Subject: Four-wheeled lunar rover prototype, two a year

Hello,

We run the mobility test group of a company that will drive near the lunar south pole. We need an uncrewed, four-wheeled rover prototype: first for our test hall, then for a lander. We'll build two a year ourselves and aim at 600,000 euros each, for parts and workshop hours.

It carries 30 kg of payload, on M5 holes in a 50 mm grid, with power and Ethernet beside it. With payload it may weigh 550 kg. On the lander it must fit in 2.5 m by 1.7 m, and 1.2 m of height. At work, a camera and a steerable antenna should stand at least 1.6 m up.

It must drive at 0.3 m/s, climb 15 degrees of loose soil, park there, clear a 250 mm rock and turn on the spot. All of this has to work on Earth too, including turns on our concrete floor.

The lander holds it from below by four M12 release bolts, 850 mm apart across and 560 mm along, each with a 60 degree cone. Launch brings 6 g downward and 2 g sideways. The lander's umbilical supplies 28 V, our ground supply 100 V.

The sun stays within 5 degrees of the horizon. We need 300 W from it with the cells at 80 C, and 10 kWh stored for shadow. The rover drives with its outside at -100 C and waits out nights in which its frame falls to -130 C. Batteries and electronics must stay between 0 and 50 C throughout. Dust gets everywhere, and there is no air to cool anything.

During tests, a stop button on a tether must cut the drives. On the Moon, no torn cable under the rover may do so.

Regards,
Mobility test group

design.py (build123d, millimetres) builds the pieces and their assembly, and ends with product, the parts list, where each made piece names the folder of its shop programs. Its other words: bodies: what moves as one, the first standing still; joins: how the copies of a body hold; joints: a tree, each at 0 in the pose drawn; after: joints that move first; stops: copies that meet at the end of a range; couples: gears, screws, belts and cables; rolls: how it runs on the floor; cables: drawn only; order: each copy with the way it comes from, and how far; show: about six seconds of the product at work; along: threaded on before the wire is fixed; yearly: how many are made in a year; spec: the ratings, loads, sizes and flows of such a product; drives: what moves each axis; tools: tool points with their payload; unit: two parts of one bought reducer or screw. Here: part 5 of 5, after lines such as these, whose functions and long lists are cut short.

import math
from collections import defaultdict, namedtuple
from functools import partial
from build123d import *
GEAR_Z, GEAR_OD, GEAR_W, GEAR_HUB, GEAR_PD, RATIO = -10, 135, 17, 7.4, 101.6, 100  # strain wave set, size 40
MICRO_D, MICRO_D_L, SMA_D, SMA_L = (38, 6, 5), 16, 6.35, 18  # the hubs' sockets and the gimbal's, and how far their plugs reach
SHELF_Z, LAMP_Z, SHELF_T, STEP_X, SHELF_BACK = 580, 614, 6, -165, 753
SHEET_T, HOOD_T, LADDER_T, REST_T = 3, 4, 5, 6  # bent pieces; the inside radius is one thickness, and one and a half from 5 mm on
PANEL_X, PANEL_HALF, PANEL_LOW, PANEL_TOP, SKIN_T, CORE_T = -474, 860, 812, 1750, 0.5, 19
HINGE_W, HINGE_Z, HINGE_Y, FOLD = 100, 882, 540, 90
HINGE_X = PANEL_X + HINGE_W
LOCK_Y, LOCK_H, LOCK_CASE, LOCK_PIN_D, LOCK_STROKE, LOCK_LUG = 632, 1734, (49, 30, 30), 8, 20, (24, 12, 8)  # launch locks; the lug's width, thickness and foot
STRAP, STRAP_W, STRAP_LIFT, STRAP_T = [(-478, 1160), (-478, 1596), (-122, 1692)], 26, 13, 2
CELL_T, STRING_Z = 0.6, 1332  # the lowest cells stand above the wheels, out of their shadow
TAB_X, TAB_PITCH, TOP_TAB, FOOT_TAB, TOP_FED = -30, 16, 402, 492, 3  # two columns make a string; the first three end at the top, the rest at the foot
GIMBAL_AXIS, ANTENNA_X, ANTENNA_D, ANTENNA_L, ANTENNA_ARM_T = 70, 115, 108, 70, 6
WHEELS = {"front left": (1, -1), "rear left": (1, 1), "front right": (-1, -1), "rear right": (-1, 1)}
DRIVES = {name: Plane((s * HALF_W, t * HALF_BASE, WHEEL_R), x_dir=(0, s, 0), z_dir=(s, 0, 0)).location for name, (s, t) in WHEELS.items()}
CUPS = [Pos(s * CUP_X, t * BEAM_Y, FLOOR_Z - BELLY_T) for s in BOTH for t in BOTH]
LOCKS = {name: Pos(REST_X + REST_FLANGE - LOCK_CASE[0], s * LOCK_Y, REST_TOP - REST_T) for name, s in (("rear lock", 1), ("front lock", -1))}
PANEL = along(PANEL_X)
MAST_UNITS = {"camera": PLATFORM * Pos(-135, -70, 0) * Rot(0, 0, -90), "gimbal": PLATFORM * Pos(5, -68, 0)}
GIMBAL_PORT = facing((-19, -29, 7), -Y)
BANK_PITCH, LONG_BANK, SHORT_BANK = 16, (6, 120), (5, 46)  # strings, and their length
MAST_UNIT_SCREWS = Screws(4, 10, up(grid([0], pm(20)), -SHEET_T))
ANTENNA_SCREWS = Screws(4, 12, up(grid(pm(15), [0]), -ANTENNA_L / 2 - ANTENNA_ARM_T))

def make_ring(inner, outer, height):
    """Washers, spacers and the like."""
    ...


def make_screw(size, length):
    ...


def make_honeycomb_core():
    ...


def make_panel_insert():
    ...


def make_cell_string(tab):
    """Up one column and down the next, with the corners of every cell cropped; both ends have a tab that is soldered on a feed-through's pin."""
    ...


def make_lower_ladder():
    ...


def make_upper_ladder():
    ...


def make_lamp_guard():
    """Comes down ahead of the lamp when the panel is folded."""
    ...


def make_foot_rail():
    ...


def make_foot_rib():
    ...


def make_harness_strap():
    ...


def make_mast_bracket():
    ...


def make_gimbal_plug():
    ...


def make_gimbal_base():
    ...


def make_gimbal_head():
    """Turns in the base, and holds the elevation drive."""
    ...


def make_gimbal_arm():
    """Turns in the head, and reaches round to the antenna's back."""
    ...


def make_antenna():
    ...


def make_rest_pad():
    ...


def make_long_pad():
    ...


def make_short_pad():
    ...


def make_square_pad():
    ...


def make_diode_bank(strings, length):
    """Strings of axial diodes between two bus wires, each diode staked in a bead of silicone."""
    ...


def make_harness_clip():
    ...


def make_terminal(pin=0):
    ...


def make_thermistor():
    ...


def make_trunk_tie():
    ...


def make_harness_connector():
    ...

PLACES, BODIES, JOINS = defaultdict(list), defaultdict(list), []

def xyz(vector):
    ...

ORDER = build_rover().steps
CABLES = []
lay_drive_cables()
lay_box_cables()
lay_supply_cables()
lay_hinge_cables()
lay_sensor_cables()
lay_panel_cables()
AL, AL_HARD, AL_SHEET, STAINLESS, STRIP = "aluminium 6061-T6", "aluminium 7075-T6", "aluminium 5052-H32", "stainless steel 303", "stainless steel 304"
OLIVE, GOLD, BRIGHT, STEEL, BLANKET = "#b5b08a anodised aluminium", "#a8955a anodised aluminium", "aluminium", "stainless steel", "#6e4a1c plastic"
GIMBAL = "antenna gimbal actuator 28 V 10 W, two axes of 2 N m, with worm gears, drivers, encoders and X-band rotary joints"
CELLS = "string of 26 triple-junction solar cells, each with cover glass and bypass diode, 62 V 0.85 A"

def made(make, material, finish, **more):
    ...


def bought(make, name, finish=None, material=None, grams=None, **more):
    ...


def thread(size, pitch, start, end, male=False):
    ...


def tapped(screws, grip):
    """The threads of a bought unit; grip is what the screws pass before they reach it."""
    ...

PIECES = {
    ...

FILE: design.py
    "Honeycomb core": bought(make_honeycomb_core, "aluminium honeycomb core 19 mm, 72 kg/m3, cut to size", "#4a463e paint", "aluminium", 2200),
    "Panel insert": made(make_panel_insert, AL, BRIGHT),
    "Cell string": bought(partial(make_cell_string, TOP_TAB), CELLS, "#141a33 plastic", "glass", 220),
    "Cell string, long tabs": bought(partial(make_cell_string, FOOT_TAB), f"{CELLS}, long tabs", "#141a33 plastic", "glass", 222),
    "Lower ladder": made(make_lower_ladder, AL_SHEET, OLIVE),
    "Upper ladder": made(make_upper_ladder, AL_SHEET, OLIVE),
    "Lamp guard": made(make_lamp_guard, AL_SHEET, OLIVE),
    "Foot rail": made(make_foot_rail, AL, OLIVE),
    "Foot rib": made(make_foot_rib, AL, GOLD),
    "Harness strap": made(make_harness_strap, AL_SHEET, OLIVE),
    "Short spacer": bought(partial(make_ring, 5.3, 10, STRAP_LIFT), "aluminium spacer 5.3 x 10 x 13", BRIGHT, "aluminium", 2),
    "Mast bracket": made(make_mast_bracket, AL_SHEET, OLIVE),
    "Gimbal base": bought(make_gimbal_base, GIMBAL, "#7a5a3a paint", "aluminium", 250,
                          threads=[*tapped(MAST_UNIT_SCREWS, SHEET_T), thread(SMA_D, 0.7, *[(GIMBAL_PORT * Pos(0, 0, z)).position for z in (4, 11)], True)]),
    "Gimbal plug": bought(make_gimbal_plug, "coaxial plug, SMA, 50 ohms", STEEL, STAINLESS, 4, threads=[thread(SMA_D, 0.7, (0, 0, 6), (0, 0, 12))]),
    "Gimbal head": bought(make_gimbal_head, GIMBAL, "#7a5a3a paint", "aluminium", 650),
    "Gimbal arm": bought(make_gimbal_arm, GIMBAL, BRIGHT, "aluminium", 190),
    "Antenna": bought(make_antenna, "X-band antenna in radome", "#b9bcbc plastic", "PTFE", 350, threads=tapped(ANTENNA_SCREWS, ANTENNA_ARM_T)),
    "Rest pad": made(make_rest_pad, "foam", "#9a9ca3 foam"),
    "Long pad": made(make_long_pad, "foam", "#9a9ca3 foam"),
    "Short pad": made(make_short_pad, "foam", "#9a9ca3 foam"),
    "Square pad": made(make_square_pad, "foam", "#9a9ca3 foam"),
    "Long diode bank": bought(partial(make_diode_bank, *LONG_BANK), "blocking diode array 6 x 4, 200 V 3 A, staked", "#b8431c plastic", "epoxy", 45),
    "Short diode bank": bought(partial(make_diode_bank, *SHORT_BANK), "blocking diode array 5 x 1, 200 V 3 A, staked", "#b8431c plastic", "epoxy", 12),
    "Harness clip": bought(make_harness_clip, "push-in cable saddle for a 4 mm hole", "#a8281c plastic", "PA6", 1),
    "Feed-through": bought(partial(make_terminal, 2 * SKIN_T + CORE_T + CELL_T + 1.5), "push-in feed-through terminal for a 5 mm hole, 5 A", "#a8281c plastic", "PA6", 1.5),
    "Terminal post": bought(make_terminal, "push-in terminal post for a 5 mm hole", "#a8281c plastic", "PA6", 1.3),
    "Trunk tie": bought(make_trunk_tie, "bonded cable saddle with its tie", "#d9d6c8 plastic", "PA6", 5),
    "Thermistor": bought(make_thermistor, "thermistor 10 k, staked", "#b8431c plastic", "epoxy", 1.5),
    "Harness connector": bought(make_harness_connector, "micro-D connector pair, 15 poles, with backshells", "nickel", "aluminium", 22),
    **{piece: bought(partial(make_screw, *map(int, piece[7:].split("x"))), f"ISO4762 {piece[6:]}, thread lock", STEEL) for piece in PLACES if piece.startswith("Screw")},
}

if __name__ == "__main__":
    shapes = {piece: make() for piece, (make, _) in PIECES.items()}
    assembly = Compound(children=[
        *[place * shapes["Spring ring"] for place in PLACES["Spring ring"]],  # Spring ring
        *[place * shapes["Leaf spring"] for place in PLACES["Leaf spring"]],  # Leaf spring
        *[place * shapes["Rim drum"] for place in PLACES["Rim drum"]],  # Rim drum
        *[place * shapes["Drum shim"] for place in PLACES["Drum shim"]],  # Drum shim
        *[place * shapes["Stop ring"] for place in PLACES["Stop ring"]],  # Stop ring
        *[place * shapes["Wheel disc"] for place in PLACES["Wheel disc"]],  # Wheel disc
        *[place * shapes["Hub barrel"] for place in PLACES["Hub barrel"]],  # Hub barrel
        *[place * shapes["Hub spindle"] for place in PLACES["Hub spindle"]],  # Hub spindle
        *[place * shapes["Spindle nut"] for place in PLACES["Spindle nut"]],  # Spindle nut
        *[place * shapes["Anchor hoop"] for place in PLACES["Anchor hoop"]],  # Anchor hoop
        *[place * shapes["Inner shear layer"] for place in PLACES["Inner shear layer"]],  # Inner shear layer
        *[place * shapes["Second hoop"] for place in PLACES["Second hoop"]],  # Second hoop
        *[place * shapes["Middle shear layer"] for place in PLACES["Middle shear layer"]],  # Middle shear layer
        *[place * shapes["Third hoop"] for place in PLACES["Third hoop"]],  # Third hoop
        *[place * shapes["Outer shear layer"] for place in PLACES["Outer shear layer"]],  # Outer shear layer
        *[place * shapes["Outer hoop"] for place in PLACES["Outer hoop"]],  # Outer hoop
        *[place * shapes["Tread"] for place in PLACES["Tread"]],  # Tread
        *[place * shapes["Inner spoke cable"] for place in PLACES["Inner spoke cable"]],  # Inner spoke cable
        *[place * shapes["Inner spoke cable, inboard"] for place in PLACES["Inner spoke cable, inboard"]],  # Inner spoke cable, inboard
        *[place * shapes["Outer spoke cable"] for place in PLACES["Outer spoke cable"]],  # Outer spoke cable
        *[place * shapes["Outer spoke cable, inboard"] for place in PLACES["Outer spoke cable, inboard"]],  # Outer spoke cable, inboard
        *[place * shapes["Output housing"] for place in PLACES["Output housing"]],  # Output housing
        *[place * shapes["Drive isolator"] for place in PLACES["Drive isolator"]],  # Drive isolator
        *[place * shapes["Output shaft"] for place in PLACES["Output shaft"]],  # Output shaft
        *[place * shapes["Bearing spacer"] for place in PLACES["Bearing spacer"]],  # Bearing spacer
        *[place * shapes["Labyrinth ring"] for place in PLACES["Labyrinth ring"]],  # Labyrinth ring
        *[place * shapes["Clamp ring"] for place in PLACES["Clamp ring"]],  # Clamp ring
        *[place * shapes["Gear plate"] for place in PLACES["Gear plate"]],  # Gear plate
        *[place * shapes["Motor housing"] for place in PLACES["Motor housing"]],  # Motor housing
        *[place * shapes["End plate"] for place in PLACES["End plate"]],  # End plate
        *[place * shapes["Motor shaft"] for place in PLACES["Motor shaft"]],  # Motor shaft
        *[place * shapes["Encoder plate"] for place in PLACES["Encoder plate"]],  # Encoder plate
        *[place * shapes["Drive cover"] for place in PLACES["Drive cover"]],  # Drive cover
        *[place * shapes["Circular spline"] for place in PLACES["Circular spline"]],  # Circular spline
        *[place * shapes["Flexspline"] for place in PLACES["Flexspline"]],  # Flexspline
        *[place * shapes["Wave generator"] for place in PLACES["Wave generator"]],  # Wave generator
        *[place * shapes["Motor stator"] for place in PLACES["Motor stator"]],  # Motor stator
        *[place * shapes["Motor windings"] for place in PLACES["Motor windings"]],  # Motor windings
        *[place * shapes["Motor rotor"] for place in PLACES["Motor rotor"]],  # Motor rotor
        *[place * shapes["Brake body"] for place in PLACES["Brake body"]],  # Brake body
        *[place * shapes["Brake disc"] for place in PLACES["Brake disc"]],  # Brake disc
        *[place * shapes["Encoder ring"] for place in PLACES["Encoder ring"]],  # Encoder ring
        *[place * shapes["Encoder reader"] for place in PLACES["Encoder reader"]],  # Encoder reader
        *[place * shapes["Bearing 71914 inner ring"] for place in PLACES["Bearing 71914 inner ring"]],  # Bearing 71914 inner ring
        *[place * shapes["Bearing 71914 outer ring"] for place in PLACES["Bearing 71914 outer ring"]],  # Bearing 71914 outer ring
        *[place * shapes["Bearing 6004 inner ring"] for place in PLACES["Bearing 6004 inner ring"]],  # Bearing 6004 inner ring
        *[place * shapes["Bearing 6004 outer ring"] for place in PLACES["Bearing 6004 outer ring"]],  # Bearing 6004 outer ring
        *[place * shapes["Locknut"] for place in PLACES["Locknut"]],  # Locknut
        *[place * shapes["Seal case"] for place in PLACES["Seal case"]],  # Seal case
        *[place * shapes["Shaft seal"] for place in PLACES["Shaft seal"]],  # Shaft seal
        *[place * shapes["Circlip"] for place in PLACES["Circlip"]],  # Circlip
        *[place * shapes["Wave washer"] for place in PLACES["Wave washer"]],  # Wave washer
        *[place * shapes["End washer"] for place in PLACES["End washer"]],  # End washer
        *[place * shapes["Key"] for place in PLACES["Key"]],  # Key
        *[place * shapes["Dowel 6x16"] for place in PLACES["Dowel 6x16"]],  # Dowel 6x16
        *[place * shapes["Dowel 6x24"] for place in PLACES["Dowel 6x24"]],  # Dowel 6x24
        *[place * shapes["Dowel 8x20"] for place in PLACES["Dowel 8x20"]],  # Dowel 8x20
        *[place * shapes["Dowel 8x30"] for place in PLACES["Dowel 8x30"]],  # Dowel 8x30
        *[place * shapes["Set screw"] for place in PLACES["Set screw"]],  # Set screw
        *[place * shapes["Gear heater"] for place in PLACES["Gear heater"]],  # Gear heater
        *[place * shapes["Drive socket"] for place in PLACES["Drive socket"]],  # Drive socket
        *[place * shapes["Drive plug"] for place in PLACES["Drive plug"]],  # Drive plug
        *[place * shapes["Side frame"] for place in PLACES["Side frame"]],  # Side frame
        *[place * shapes["End frame"] for place in PLACES["End frame"]],  # End frame
        *[place * shapes["Outer bulkhead"] for place in PLACES["Outer bulkhead"]],  # Outer bulkhead
        *[place * shapes["Inner bulkhead"] for place in PLACES["Inner bulkhead"]],  # Inner bulkhead
        *[place * shapes["End blanket"] for place in PLACES["End blanket"]],  # End blanket
        *[place * shapes["Side blanket"] for place in PLACES["Side blanket"]],  # Side blanket
        *[place * shapes["Floor blanket"] for place in PLACES["Floor blanket"]],  # Floor blanket
        *[place * shapes["Roof blanket"] for place in PLACES["Roof blanket"]],  # Roof blanket
        *[place * shapes["Hatch blanket"] for place in PLACES["Hatch blanket"]],  # Hatch blanket
        *[place * shapes["Cross beam"] for place in PLACES["Cross beam"]],  # Cross beam
        *[place * shapes["Deck ledge"] for place in PLACES["Deck ledge"]],  # Deck ledge
        *[place * shapes["Belly plate"] for place in PLACES["Belly plate"]],  # Belly plate
        *[place * shapes["Deck"] for place in PLACES["Deck"]],  # Deck
        *[place * shapes["Hatch"] for place in PLACES["Hatch"]],  # Hatch
        *[place * shapes["Hatch seal"] for place in PLACES["Hatch seal"]],  # Hatch seal
        *[place * shapes["Hatch spacer"] for place in PLACES["Hatch spacer"]],  # Hatch spacer
        *[place * shapes["Hatch washer"] for place in PLACES["Hatch washer"]],  # Hatch washer
        *[place * shapes["Handle"] for place in PLACES["Handle"]],  # Handle
        *[place * shapes["Heat switch"] for place in PLACES["Heat switch"]],  # Heat switch
        *[place * shapes["Thermal foil"] for place in PLACES["Thermal foil"]],  # Thermal foil
        *[place * shapes["Disc spring"] for place in PLACES["Disc spring"]],  # Disc spring
        *[place * shapes["Hatch heat pipe"] for place in PLACES["Hatch heat pipe"]],  # Hatch heat pipe
        *[place * shapes["Radiator heat pipe"] for place in PLACES["Radiator heat pipe"]],  # Radiator heat pipe
        *[place * shapes["Enable socket"] for place in PLACES["Enable socket"]],  # Enable socket
        *[place * shapes["Enable plug"] for place in PLACES["Enable plug"]],  # Enable plug
        *[place * shapes["Radiator"] for place in PLACES["Radiator"]],  # Radiator
        *[place * shapes["Long spacer"] for place in PLACES["Long spacer"]],  # Long spacer
        *[place * shapes["Sensor shelf"] for place in PLACES["Sensor shelf"]],  # Sensor shelf
        *[place * shapes["Payload plate"] for place in PLACES["Payload plate"]],  # Payload plate
        *[place * shapes["Lamp plate"] for place in PLACES["Lamp plate"]],  # Lamp plate
        *[place * shapes["Post web"] for place in PLACES["Post web"]],  # Post web
        *[place * shapes["Post cover"] for place in PLACES["Post cover"]],  # Post cover
        *[place * shapes["Post clamp"] for place in PLACES["Post clamp"]],  # Post clamp
        *[place * shapes["Lower reflector"] for place in PLACES["Lower reflector"]],  # Lower reflector
        *[place * shapes["Upper reflector"] for place in PLACES["Upper reflector"]],  # Upper reflector
        *[place * shapes["Upper LED module"] for place in PLACES["Upper LED module"]],  # Upper LED module
        *[place * shapes["Lower LED module"] for place in PLACES["Lower LED module"]],  # Lower LED module
        *[place * shapes["Camera riser"] for place in PLACES["Camera riser"]],  # Camera riser
        *[place * shapes["Lidar hood"] for place in PLACES["Lidar hood"]],  # Lidar hood
        *[place * shapes["Umbilical socket"] for place in PLACES["Umbilical socket"]],  # Umbilical socket
        *[place * shapes["Panel nut"] for place in PLACES["Panel nut"]],  # Panel nut
        *[place * shapes["Reflector grommet"] for place in PLACES["Reflector grommet"]],  # Reflector grommet
        *[place * shapes["Lamp plate grommet"] for place in PLACES["Lamp plate grommet"]],  # Lamp plate grommet
        *[place * shapes["Deck grommet"] for place in PLACES["Deck grommet"]],  # Deck grommet
        *[place * shapes["Harness grommet"] for place in PLACES["Harness grommet"]],  # Harness grommet
        *[place * shapes["Panel rest"] for place in PLACES["Panel rest"]],  # Panel rest
        *[place * shapes["Hold-down cup"] for place in PLACES["Hold-down cup"]],  # Hold-down cup
        *[place * shapes["Hold-down insert"] for place in PLACES["Hold-down insert"]],  # Hold-down insert
        *[place * shapes["Battery spacer"] for place in PLACES["Battery spacer"]],  # Battery spacer
        *[place * shapes["Battery washer"] for place in PLACES["Battery washer"]],  # Battery washer
        *[place * shapes["Battery"] for place in PLACES["Battery"]],  # Battery
        *[place * shapes["Avionics box"] for place in PLACES["Avionics box"]],  # Avionics box
        *[place * shapes["Avionics lid"] for place in PLACES["Avionics lid"]],  # Avionics lid
        *[place * shapes["Box socket"] for place in PLACES["Box socket"]],  # Box socket
        *[place * shapes["Box plug"] for place in PLACES["Box plug"]],  # Box plug
        *[place * shapes["Power socket"] for place in PLACES["Power socket"]],  # Power socket
        *[place * shapes["Power plug"] for place in PLACES["Power plug"]],  # Power plug
        *[place * shapes["Battery socket"] for place in PLACES["Battery socket"]],  # Battery socket
        *[place * shapes["Battery plug"] for place in PLACES["Battery plug"]],  # Battery plug
        *[place * shapes["Coaxial socket"] for place in PLACES["Coaxial socket"]],  # Coaxial socket
        *[place * shapes["Coaxial plug"] for place in PLACES["Coaxial plug"]],  # Coaxial plug
        *[place * shapes["Box heater"] for place in PLACES["Box heater"]],  # Box heater
        *[place * shapes["Gap pad"] for place in PLACES["Gap pad"]],  # Gap pad
        *[place * shapes["Motor driver"] for place in PLACES["Motor driver"]],  # Motor driver
        *[place * shapes["Power board"] for place in PLACES["Power board"]],  # Power board
        *[place * shapes["Flight computer"] for place in PLACES["Flight computer"]],  # Flight computer
        *[place * shapes["Payload computer"] for place in PLACES["Payload computer"]],  # Payload computer
        *[place * shapes["Charge regulator"] for place in PLACES["Charge regulator"]],  # Charge regulator
        *[place * shapes["Radio"] for place in PLACES["Radio"]],  # Radio
        *[place * shapes["Junction box"] for place in PLACES["Junction box"]],  # Junction box
        *[place * shapes["Sensor hub"] for place in PLACES["Sensor hub"]],  # Sensor hub
        *[place * shapes["Hub plug"] for place in PLACES["Hub plug"]],  # Hub plug
        *[place * shapes["Camera"] for place in PLACES["Camera"]],  # Camera
        *[place * shapes["Camera lens"] for place in PLACES["Camera lens"]],  # Camera lens
        *[place * shapes["Lidar"] for place in PLACES["Lidar"]],  # Lidar
        *[place * shapes["Lidar cap"] for place in PLACES["Lidar cap"]],  # Lidar cap
        *[place * shapes["Dust sensor"] for place in PLACES["Dust sensor"]],  # Dust sensor
        *[place * shapes["Helium probe"] for place in PLACES["Helium probe"]],  # Helium probe
        *[place * shapes["Helium probe plug"] for place in PLACES["Helium probe plug"]],  # Helium probe plug
        *[place * shapes["Sun sensor"] for place in PLACES["Sun sensor"]],  # Sun sensor
        *[place * shapes["Long hook tape"] for place in PLACES["Long hook tape"]],  # Long hook tape
        *[place * shapes["Medium hook tape"] for place in PLACES["Medium hook tape"]],  # Medium hook tape
        *[place * shapes["Short hook tape"] for place in PLACES["Short hook tape"]],  # Short hook tape
        *[place * shapes["Small hook tape"] for place in PLACES["Small hook tape"]],  # Small hook tape
        *[place * shapes["Hinge clevis"] for place in PLACES["Hinge clevis"]],  # Hinge clevis
        *[place * shapes["Drive bracket"] for place in PLACES["Drive bracket"]],  # Drive bracket
        *[place * shapes["Buffer"] for place in PLACES["Buffer"]],  # Buffer
        *[place * shapes["Lock case"] for place in PLACES["Lock case"]],  # Lock case
        *[place * shapes["Lock pin"] for place in PLACES["Lock pin"]],  # Lock pin
        *[place * shapes["Lock lug"] for place in PLACES["Lock lug"]],  # Lock lug
        *[place * shapes["Hinge arm"] for place in PLACES["Hinge arm"]],  # Hinge arm
        *[place * shapes["Drive arm"] for place in PLACES["Drive arm"]],  # Drive arm
        *[place * shapes["Hinge pin"] for place in PLACES["Hinge pin"]],  # Hinge pin
        *[place * shapes["Hinge washer"] for place in PLACES["Hinge washer"]],  # Hinge washer
        *[place * shapes["Hinge nut"] for place in PLACES["Hinge nut"]],  # Hinge nut
        *[place * shapes["Hinge bush"] for place in PLACES["Hinge bush"]],  # Hinge bush
        *[place * shapes["Hinge actuator case"] for place in PLACES["Hinge actuator case"]],  # Hinge actuator case
        *[place * shapes["Hinge actuator output"] for place in PLACES["Hinge actuator output"]],  # Hinge actuator output
        *[place * shapes["Back skin"] for place in PLACES["Back skin"]],  # Back skin
        *[place * shapes["Front skin"] for place in PLACES["Front skin"]],  # Front skin
        *[place * shapes["Honeycomb core"] for place in PLACES["Honeycomb core"]],  # Honeycomb core
        *[place * shapes["Panel insert"] for place in PLACES["Panel insert"]],  # Panel insert
        *[place * shapes["Cell string"] for place in PLACES["Cell string"]],  # Cell string
        *[place * shapes["Cell string, long tabs"] for place in PLACES["Cell string, long tabs"]],  # Cell string, long tabs
        *[place * shapes["Lower ladder"] for place in PLACES["Lower ladder"]],  # Lower ladder
        *[place * shapes["Upper ladder"] for place in PLACES["Upper ladder"]],  # Upper ladder
        *[place * shapes["Lamp guard"] for place in PLACES["Lamp guard"]],  # Lamp guard
        *[place * shapes["Foot rail"] for place in PLACES["Foot rail"]],  # Foot rail
        *[place * shapes["Foot rib"] for place in PLACES["Foot rib"]],  # Foot rib
        *[place * shapes["Harness strap"] for place in PLACES["Harness strap"]],  # Harness strap
        *[place * shapes["Short spacer"] for place in PLACES["Short spacer"]],  # Short spacer
        *[place * shapes["Mast bracket"] for place in PLACES["Mast bracket"]],  # Mast bracket
        *[place * shapes["Gimbal base"] for place in PLACES["Gimbal base"]],  # Gimbal base
        *[place * shapes["Gimbal plug"] for place in PLACES["Gimbal plug"]],  # Gimbal plug
        *[place * shapes["Gimbal head"] for place in PLACES["Gimbal head"]],  # Gimbal head
        *[place * shapes["Gimbal arm"] for place in PLACES["Gimbal arm"]],  # Gimbal arm
        *[place * shapes["Antenna"] for place in PLACES["Antenna"]],  # Antenna
        *[place * shapes["Rest pad"] for place in PLACES["Rest pad"]],  # Rest pad
        *[place * shapes["Long pad"] for place in PLACES["Long pad"]],  # Long pad
        *[place * shapes["Short pad"] for place in PLACES["Short pad"]],  # Short pad
        *[place * shapes["Square pad"] for place in PLACES["Square pad"]],  # Square pad
        *[place * shapes["Long diode bank"] for place in PLACES["Long diode bank"]],  # Long diode bank
        *[place * shapes["Short diode bank"] for place in PLACES["Short diode bank"]],  # Short diode bank
        *[place * shapes["Harness clip"] for place in PLACES["Harness clip"]],  # Harness clip
        *[place * shapes["Feed-through"] for place in PLACES["Feed-through"]],  # Feed-through
        *[place * shapes["Terminal post"] for place in PLACES["Terminal post"]],  # Terminal post
        *[place * shapes["Trunk tie"] for place in PLACES["Trunk tie"]],  # Trunk tie
        *[place * shapes["Thermistor"] for place in PLACES["Thermistor"]],  # Thermistor
        *[place * shapes["Harness connector"] for place in PLACES["Harness connector"]],  # Harness connector
        *[place * shapes["Screw M3x8"] for place in PLACES["Screw M3x8"]],  # Screw M3x8
        *[place * shapes["Screw M3x10"] for place in PLACES["Screw M3x10"]],  # Screw M3x10
        *[place * shapes["Screw M3x20"] for place in PLACES["Screw M3x20"]],  # Screw M3x20
        *[place * shapes["Screw M4x8"] for place in PLACES["Screw M4x8"]],  # Screw M4x8
        *[place * shapes["Screw M4x10"] for place in PLACES["Screw M4x10"]],  # Screw M4x10
        *[place * shapes["Screw M4x12"] for place in PLACES["Screw M4x12"]],  # Screw M4x12
        *[place * shapes["Screw M4x16"] for place in PLACES["Screw M4x16"]],  # Screw M4x16
        *[place * shapes["Screw M4x20"] for place in PLACES["Screw M4x20"]],  # Screw M4x20
        *[place * shapes["Screw M4x50"] for place in PLACES["Screw M4x50"]],  # Screw M4x50
        *[place * shapes["Screw M4x55"] for place in PLACES["Screw M4x55"]],  # Screw M4x55
        *[place * shapes["Screw M5x10"] for place in PLACES["Screw M5x10"]],  # Screw M5x10
        *[place * shapes["Screw M5x12"] for place in PLACES["Screw M5x12"]],  # Screw M5x12
        *[place * shapes["Screw M5x16"] for place in PLACES["Screw M5x16"]],  # Screw M5x16
        *[place * shapes["Screw M5x20"] for place in PLACES["Screw M5x20"]],  # Screw M5x20
        *[place * shapes["Screw M5x25"] for place in PLACES["Screw M5x25"]],  # Screw M5x25
        *[place * shapes["Screw M5x30"] for place in PLACES["Screw M5x30"]],  # Screw M5x30
        *[place * shapes["Screw M5x40"] for place in PLACES["Screw M5x40"]],  # Screw M5x40
        *[place * shapes["Screw M5x50"] for place in PLACES["Screw M5x50"]],  # Screw M5x50
        *[place * shapes["Screw M5x80"] for place in PLACES["Screw M5x80"]],  # Screw M5x80
        *[place * shapes["Screw M6x16"] for place in PLACES["Screw M6x16"]],  # Screw M6x16
        *[place * shapes["Screw M6x20"] for place in PLACES["Screw M6x20"]],  # Screw M6x20
        *[place * shapes["Screw M6x25"] for place in PLACES["Screw M6x25"]],  # Screw M6x25
        *[place * shapes["Screw M6x35"] for place in PLACES["Screw M6x35"]],  # Screw M6x35
        *[place * shapes["Screw M6x45"] for place in PLACES["Screw M6x45"]],  # Screw M6x45
        *[place * shapes["Screw M8x120"] for place in PLACES["Screw M8x120"]],  # Screw M8x120
        *[place * shapes["Screw M10x25"] for place in PLACES["Screw M10x25"]],  # Screw M10x25
    ])

GIMBAL_AT = xyz((PANEL * MAST_UNITS["gimbal"] * Pos(0, 0, GIMBAL_AXIS)).position)
product = {
    "name": "Four-wheeled lunar rover",
    "yearly": 2,
    "pieces": {piece: entry for piece, (_, entry) in PIECES.items()},
    "bodies": dict(BODIES),
    "joins": JOINS,
    "joints": [*[{"name": f"{name} {body}", "type": "hinge", "on": "chassis", "moves": f"{name} {body}", "at": xyz(frame.position), "axis": [1, 0, 0]} for body in ("wheel", "rotor") for name, frame in DRIVES.items()],
               {"name": "panel fold", "type": "hinge", "on": "chassis", "moves": "panel", "at": [HINGE_X, 0, HINGE_Z], "axis": [0, 1, 0], "range": [0, FOLD]},
               *[{"name": name, "type": "slide", "on": "chassis", "moves": name, "at": xyz((place * Pos(0, 0, -LOCK_CASE[2] / 2)).position), "axis": [1, 0, 0], "range": [0, LOCK_STROKE], "after": {"panel fold": FOLD}}
                 for name, place in LOCKS.items()],
               {"name": "antenna azimuth", "type": "hinge", "on": "panel", "moves": "gimbal head", "at": GIMBAL_AT, "axis": [0, 0, 1], "range": [-90, 90]},
               {"name": "antenna elevation", "type": "hinge", "on": "gimbal head", "moves": "antenna", "at": GIMBAL_AT, "axis": [0, -1, 0], "range": [-10, 190]}],
    "stops": [{"joint": "panel fold", "at": 0, "between": ["Drive arm-1", "Buffer-1"]}, {"joint": "panel fold", "at": FOLD, "between": ["Rest pad-1", "Panel rest-2"]}],
    "couples": [{"follows": f"{name} rotor", "drive": f"{name} wheel", "ratio": -RATIO, "between": [f"Wave generator-{k}", f"Flexspline-{k}"], "unit": True} for k, name in enumerate(WHEELS, 1)],
    "drives": [*[{"joint": f"{name} wheel", "by": [f"Motor stator-{k}", f"Motor rotor-{k}"], "rated": 265, "peak": 400, "speed": 45, "brake": True} for k, name in enumerate(WHEELS, 1)],
               {"joint": "panel fold", "by": ["Hinge actuator case-1", "Hinge actuator output-1"], "rated": 137, "peak": 330, "speed": 3, "brake": True},
               *[{"joint": name, "by": [f"Lock case-{k}", f"Lock pin-{k}"], "rated": 200, "peak": 300, "speed": 5, "brake": True} for k, name in enumerate(LOCKS, 1)],
               *[{"joint": f"antenna {name}", "by": by, "rated": 2, "peak": 4, "speed": 10, "brake": True} for name, by in (("azimuth", ["Gimbal base-1", "Gimbal head-1"]), ("elevation", ["Gimbal head-1", "Gimbal arm-1"]))]],
    "rolls": {"along": [0, -1, 0], "wheels": [[f"{name} wheel", f"Tread-{k}"] for k, name in enumerate(WHEELS, 1)]},
    "tools": [{"on": "Payload plate-1", "at": [200, 828, SHELF_Z + SHELF_T], "payload_kg": 30}],

    # Supply: 8 cell strings, 62 V (53 V at 80 C) 6.8 A in all, through their feed-throughs, the diode banks, the panel's bundles, the junction box, a white hinge loop and its plug on the deck to the charge regulator.
    # The regulator's second input comes from the umbilical (24 to 110 V, 10 A on two poles each way), for the ground and the lander. It gives 15 A up to 33.6 V, through a 20 A fuse: a full charge in about a day.
    # Two packs, 28.8 V (33.6 V full) 210 Ah, on the orange cables and two 46 A poles each way; pulling the enable plug on the deck opens their contactors.
    # Bus, 28 V, 85 A peak: on the power board, with screw terminals, soldered fuses of 65 V and more, and 60 V switches. Each wheel, 19 A peak with brake and heater, has a soft-starting switch that is read back, and a 20 A fuse.
    # Wheel motors, 0.3 N m per A, 11 A rated and 16 A peak (the driver board's limit), with Hall sensors, encoder, brake (2 A fuse) and gear heater (3 A fuse): one driver board and one 8 mm cable each, and four leads from the drive's socket.
    # Hinge actuator, 1.5 A and 4 A peak, with brake and Hall sensors: the fifth driver board, on a switch and a 5 A fuse of its own, and a 6 mm cable; the potentiometer is on its angle input, the end switches on its encoder inputs.
    # Flight computer and box heater: a fuse each, always on. Radio, payload computer, payload plate, both sensor hubs, rear lamp and launch locks (one line shuts them, one opens): a switched, fused outlet each.
    # Data: CAN from the flight computer to drivers and packs; Ethernet from it to radio, payload computer, payload plate and both sensor hubs, in the cables that carry their supply.
    # Front hub, 28 V 3 A and 5 V: front lamp, cameras, lidar, dust sensor, helium probe, deck sun sensor and the umbilical's data, each current-limited; one 8 mm trunk.
    # Mast hub, 28 V 1 A and 5 V: mast camera, gimbal, panel sun sensor and thermistors; the white trunks and the second white hinge loop. Antenna: the blue coaxial cable, from the radio by its plug on the deck to the gimbal.
    # Stop: the run line passes the enable plug and the watchdog's switch. When it falls, the drives' switches open, and a gate on each driver also shuts bridge and brake off.
    # For flight, a bridge in the enable plug closes the run line; the plug for tests has the tether's stop button in the bridge's place.
    "cables": CABLES,
    "order": ORDER,
    "show": [{"move": {"roll": 1200}, "seconds": 1.5}, {"move": {"antenna azimuth": 70, "antenna elevation": 110}, "seconds": 1}, {"move": {"roll": 0, "antenna azimuth": 0, "antenna elevation": 0}, "seconds": 1.2},
             {"move": {"panel fold": FOLD}, "seconds": 1.2}, {"move": dict.fromkeys(LOCKS, LOCK_STROKE), "seconds": 0.3}, {"move": dict.fromkeys(LOCKS, 0), "seconds": 0.3}, {"move": {"panel fold": 0}, "seconds": 1}],
    "spec": {"grams": 450000, "volts": 28, "mates": [[f"Hold-down insert-{k + 1}", "M12"] for k in range(len(CUPS))]},  # 480 kg with its 30 kg of payload
}
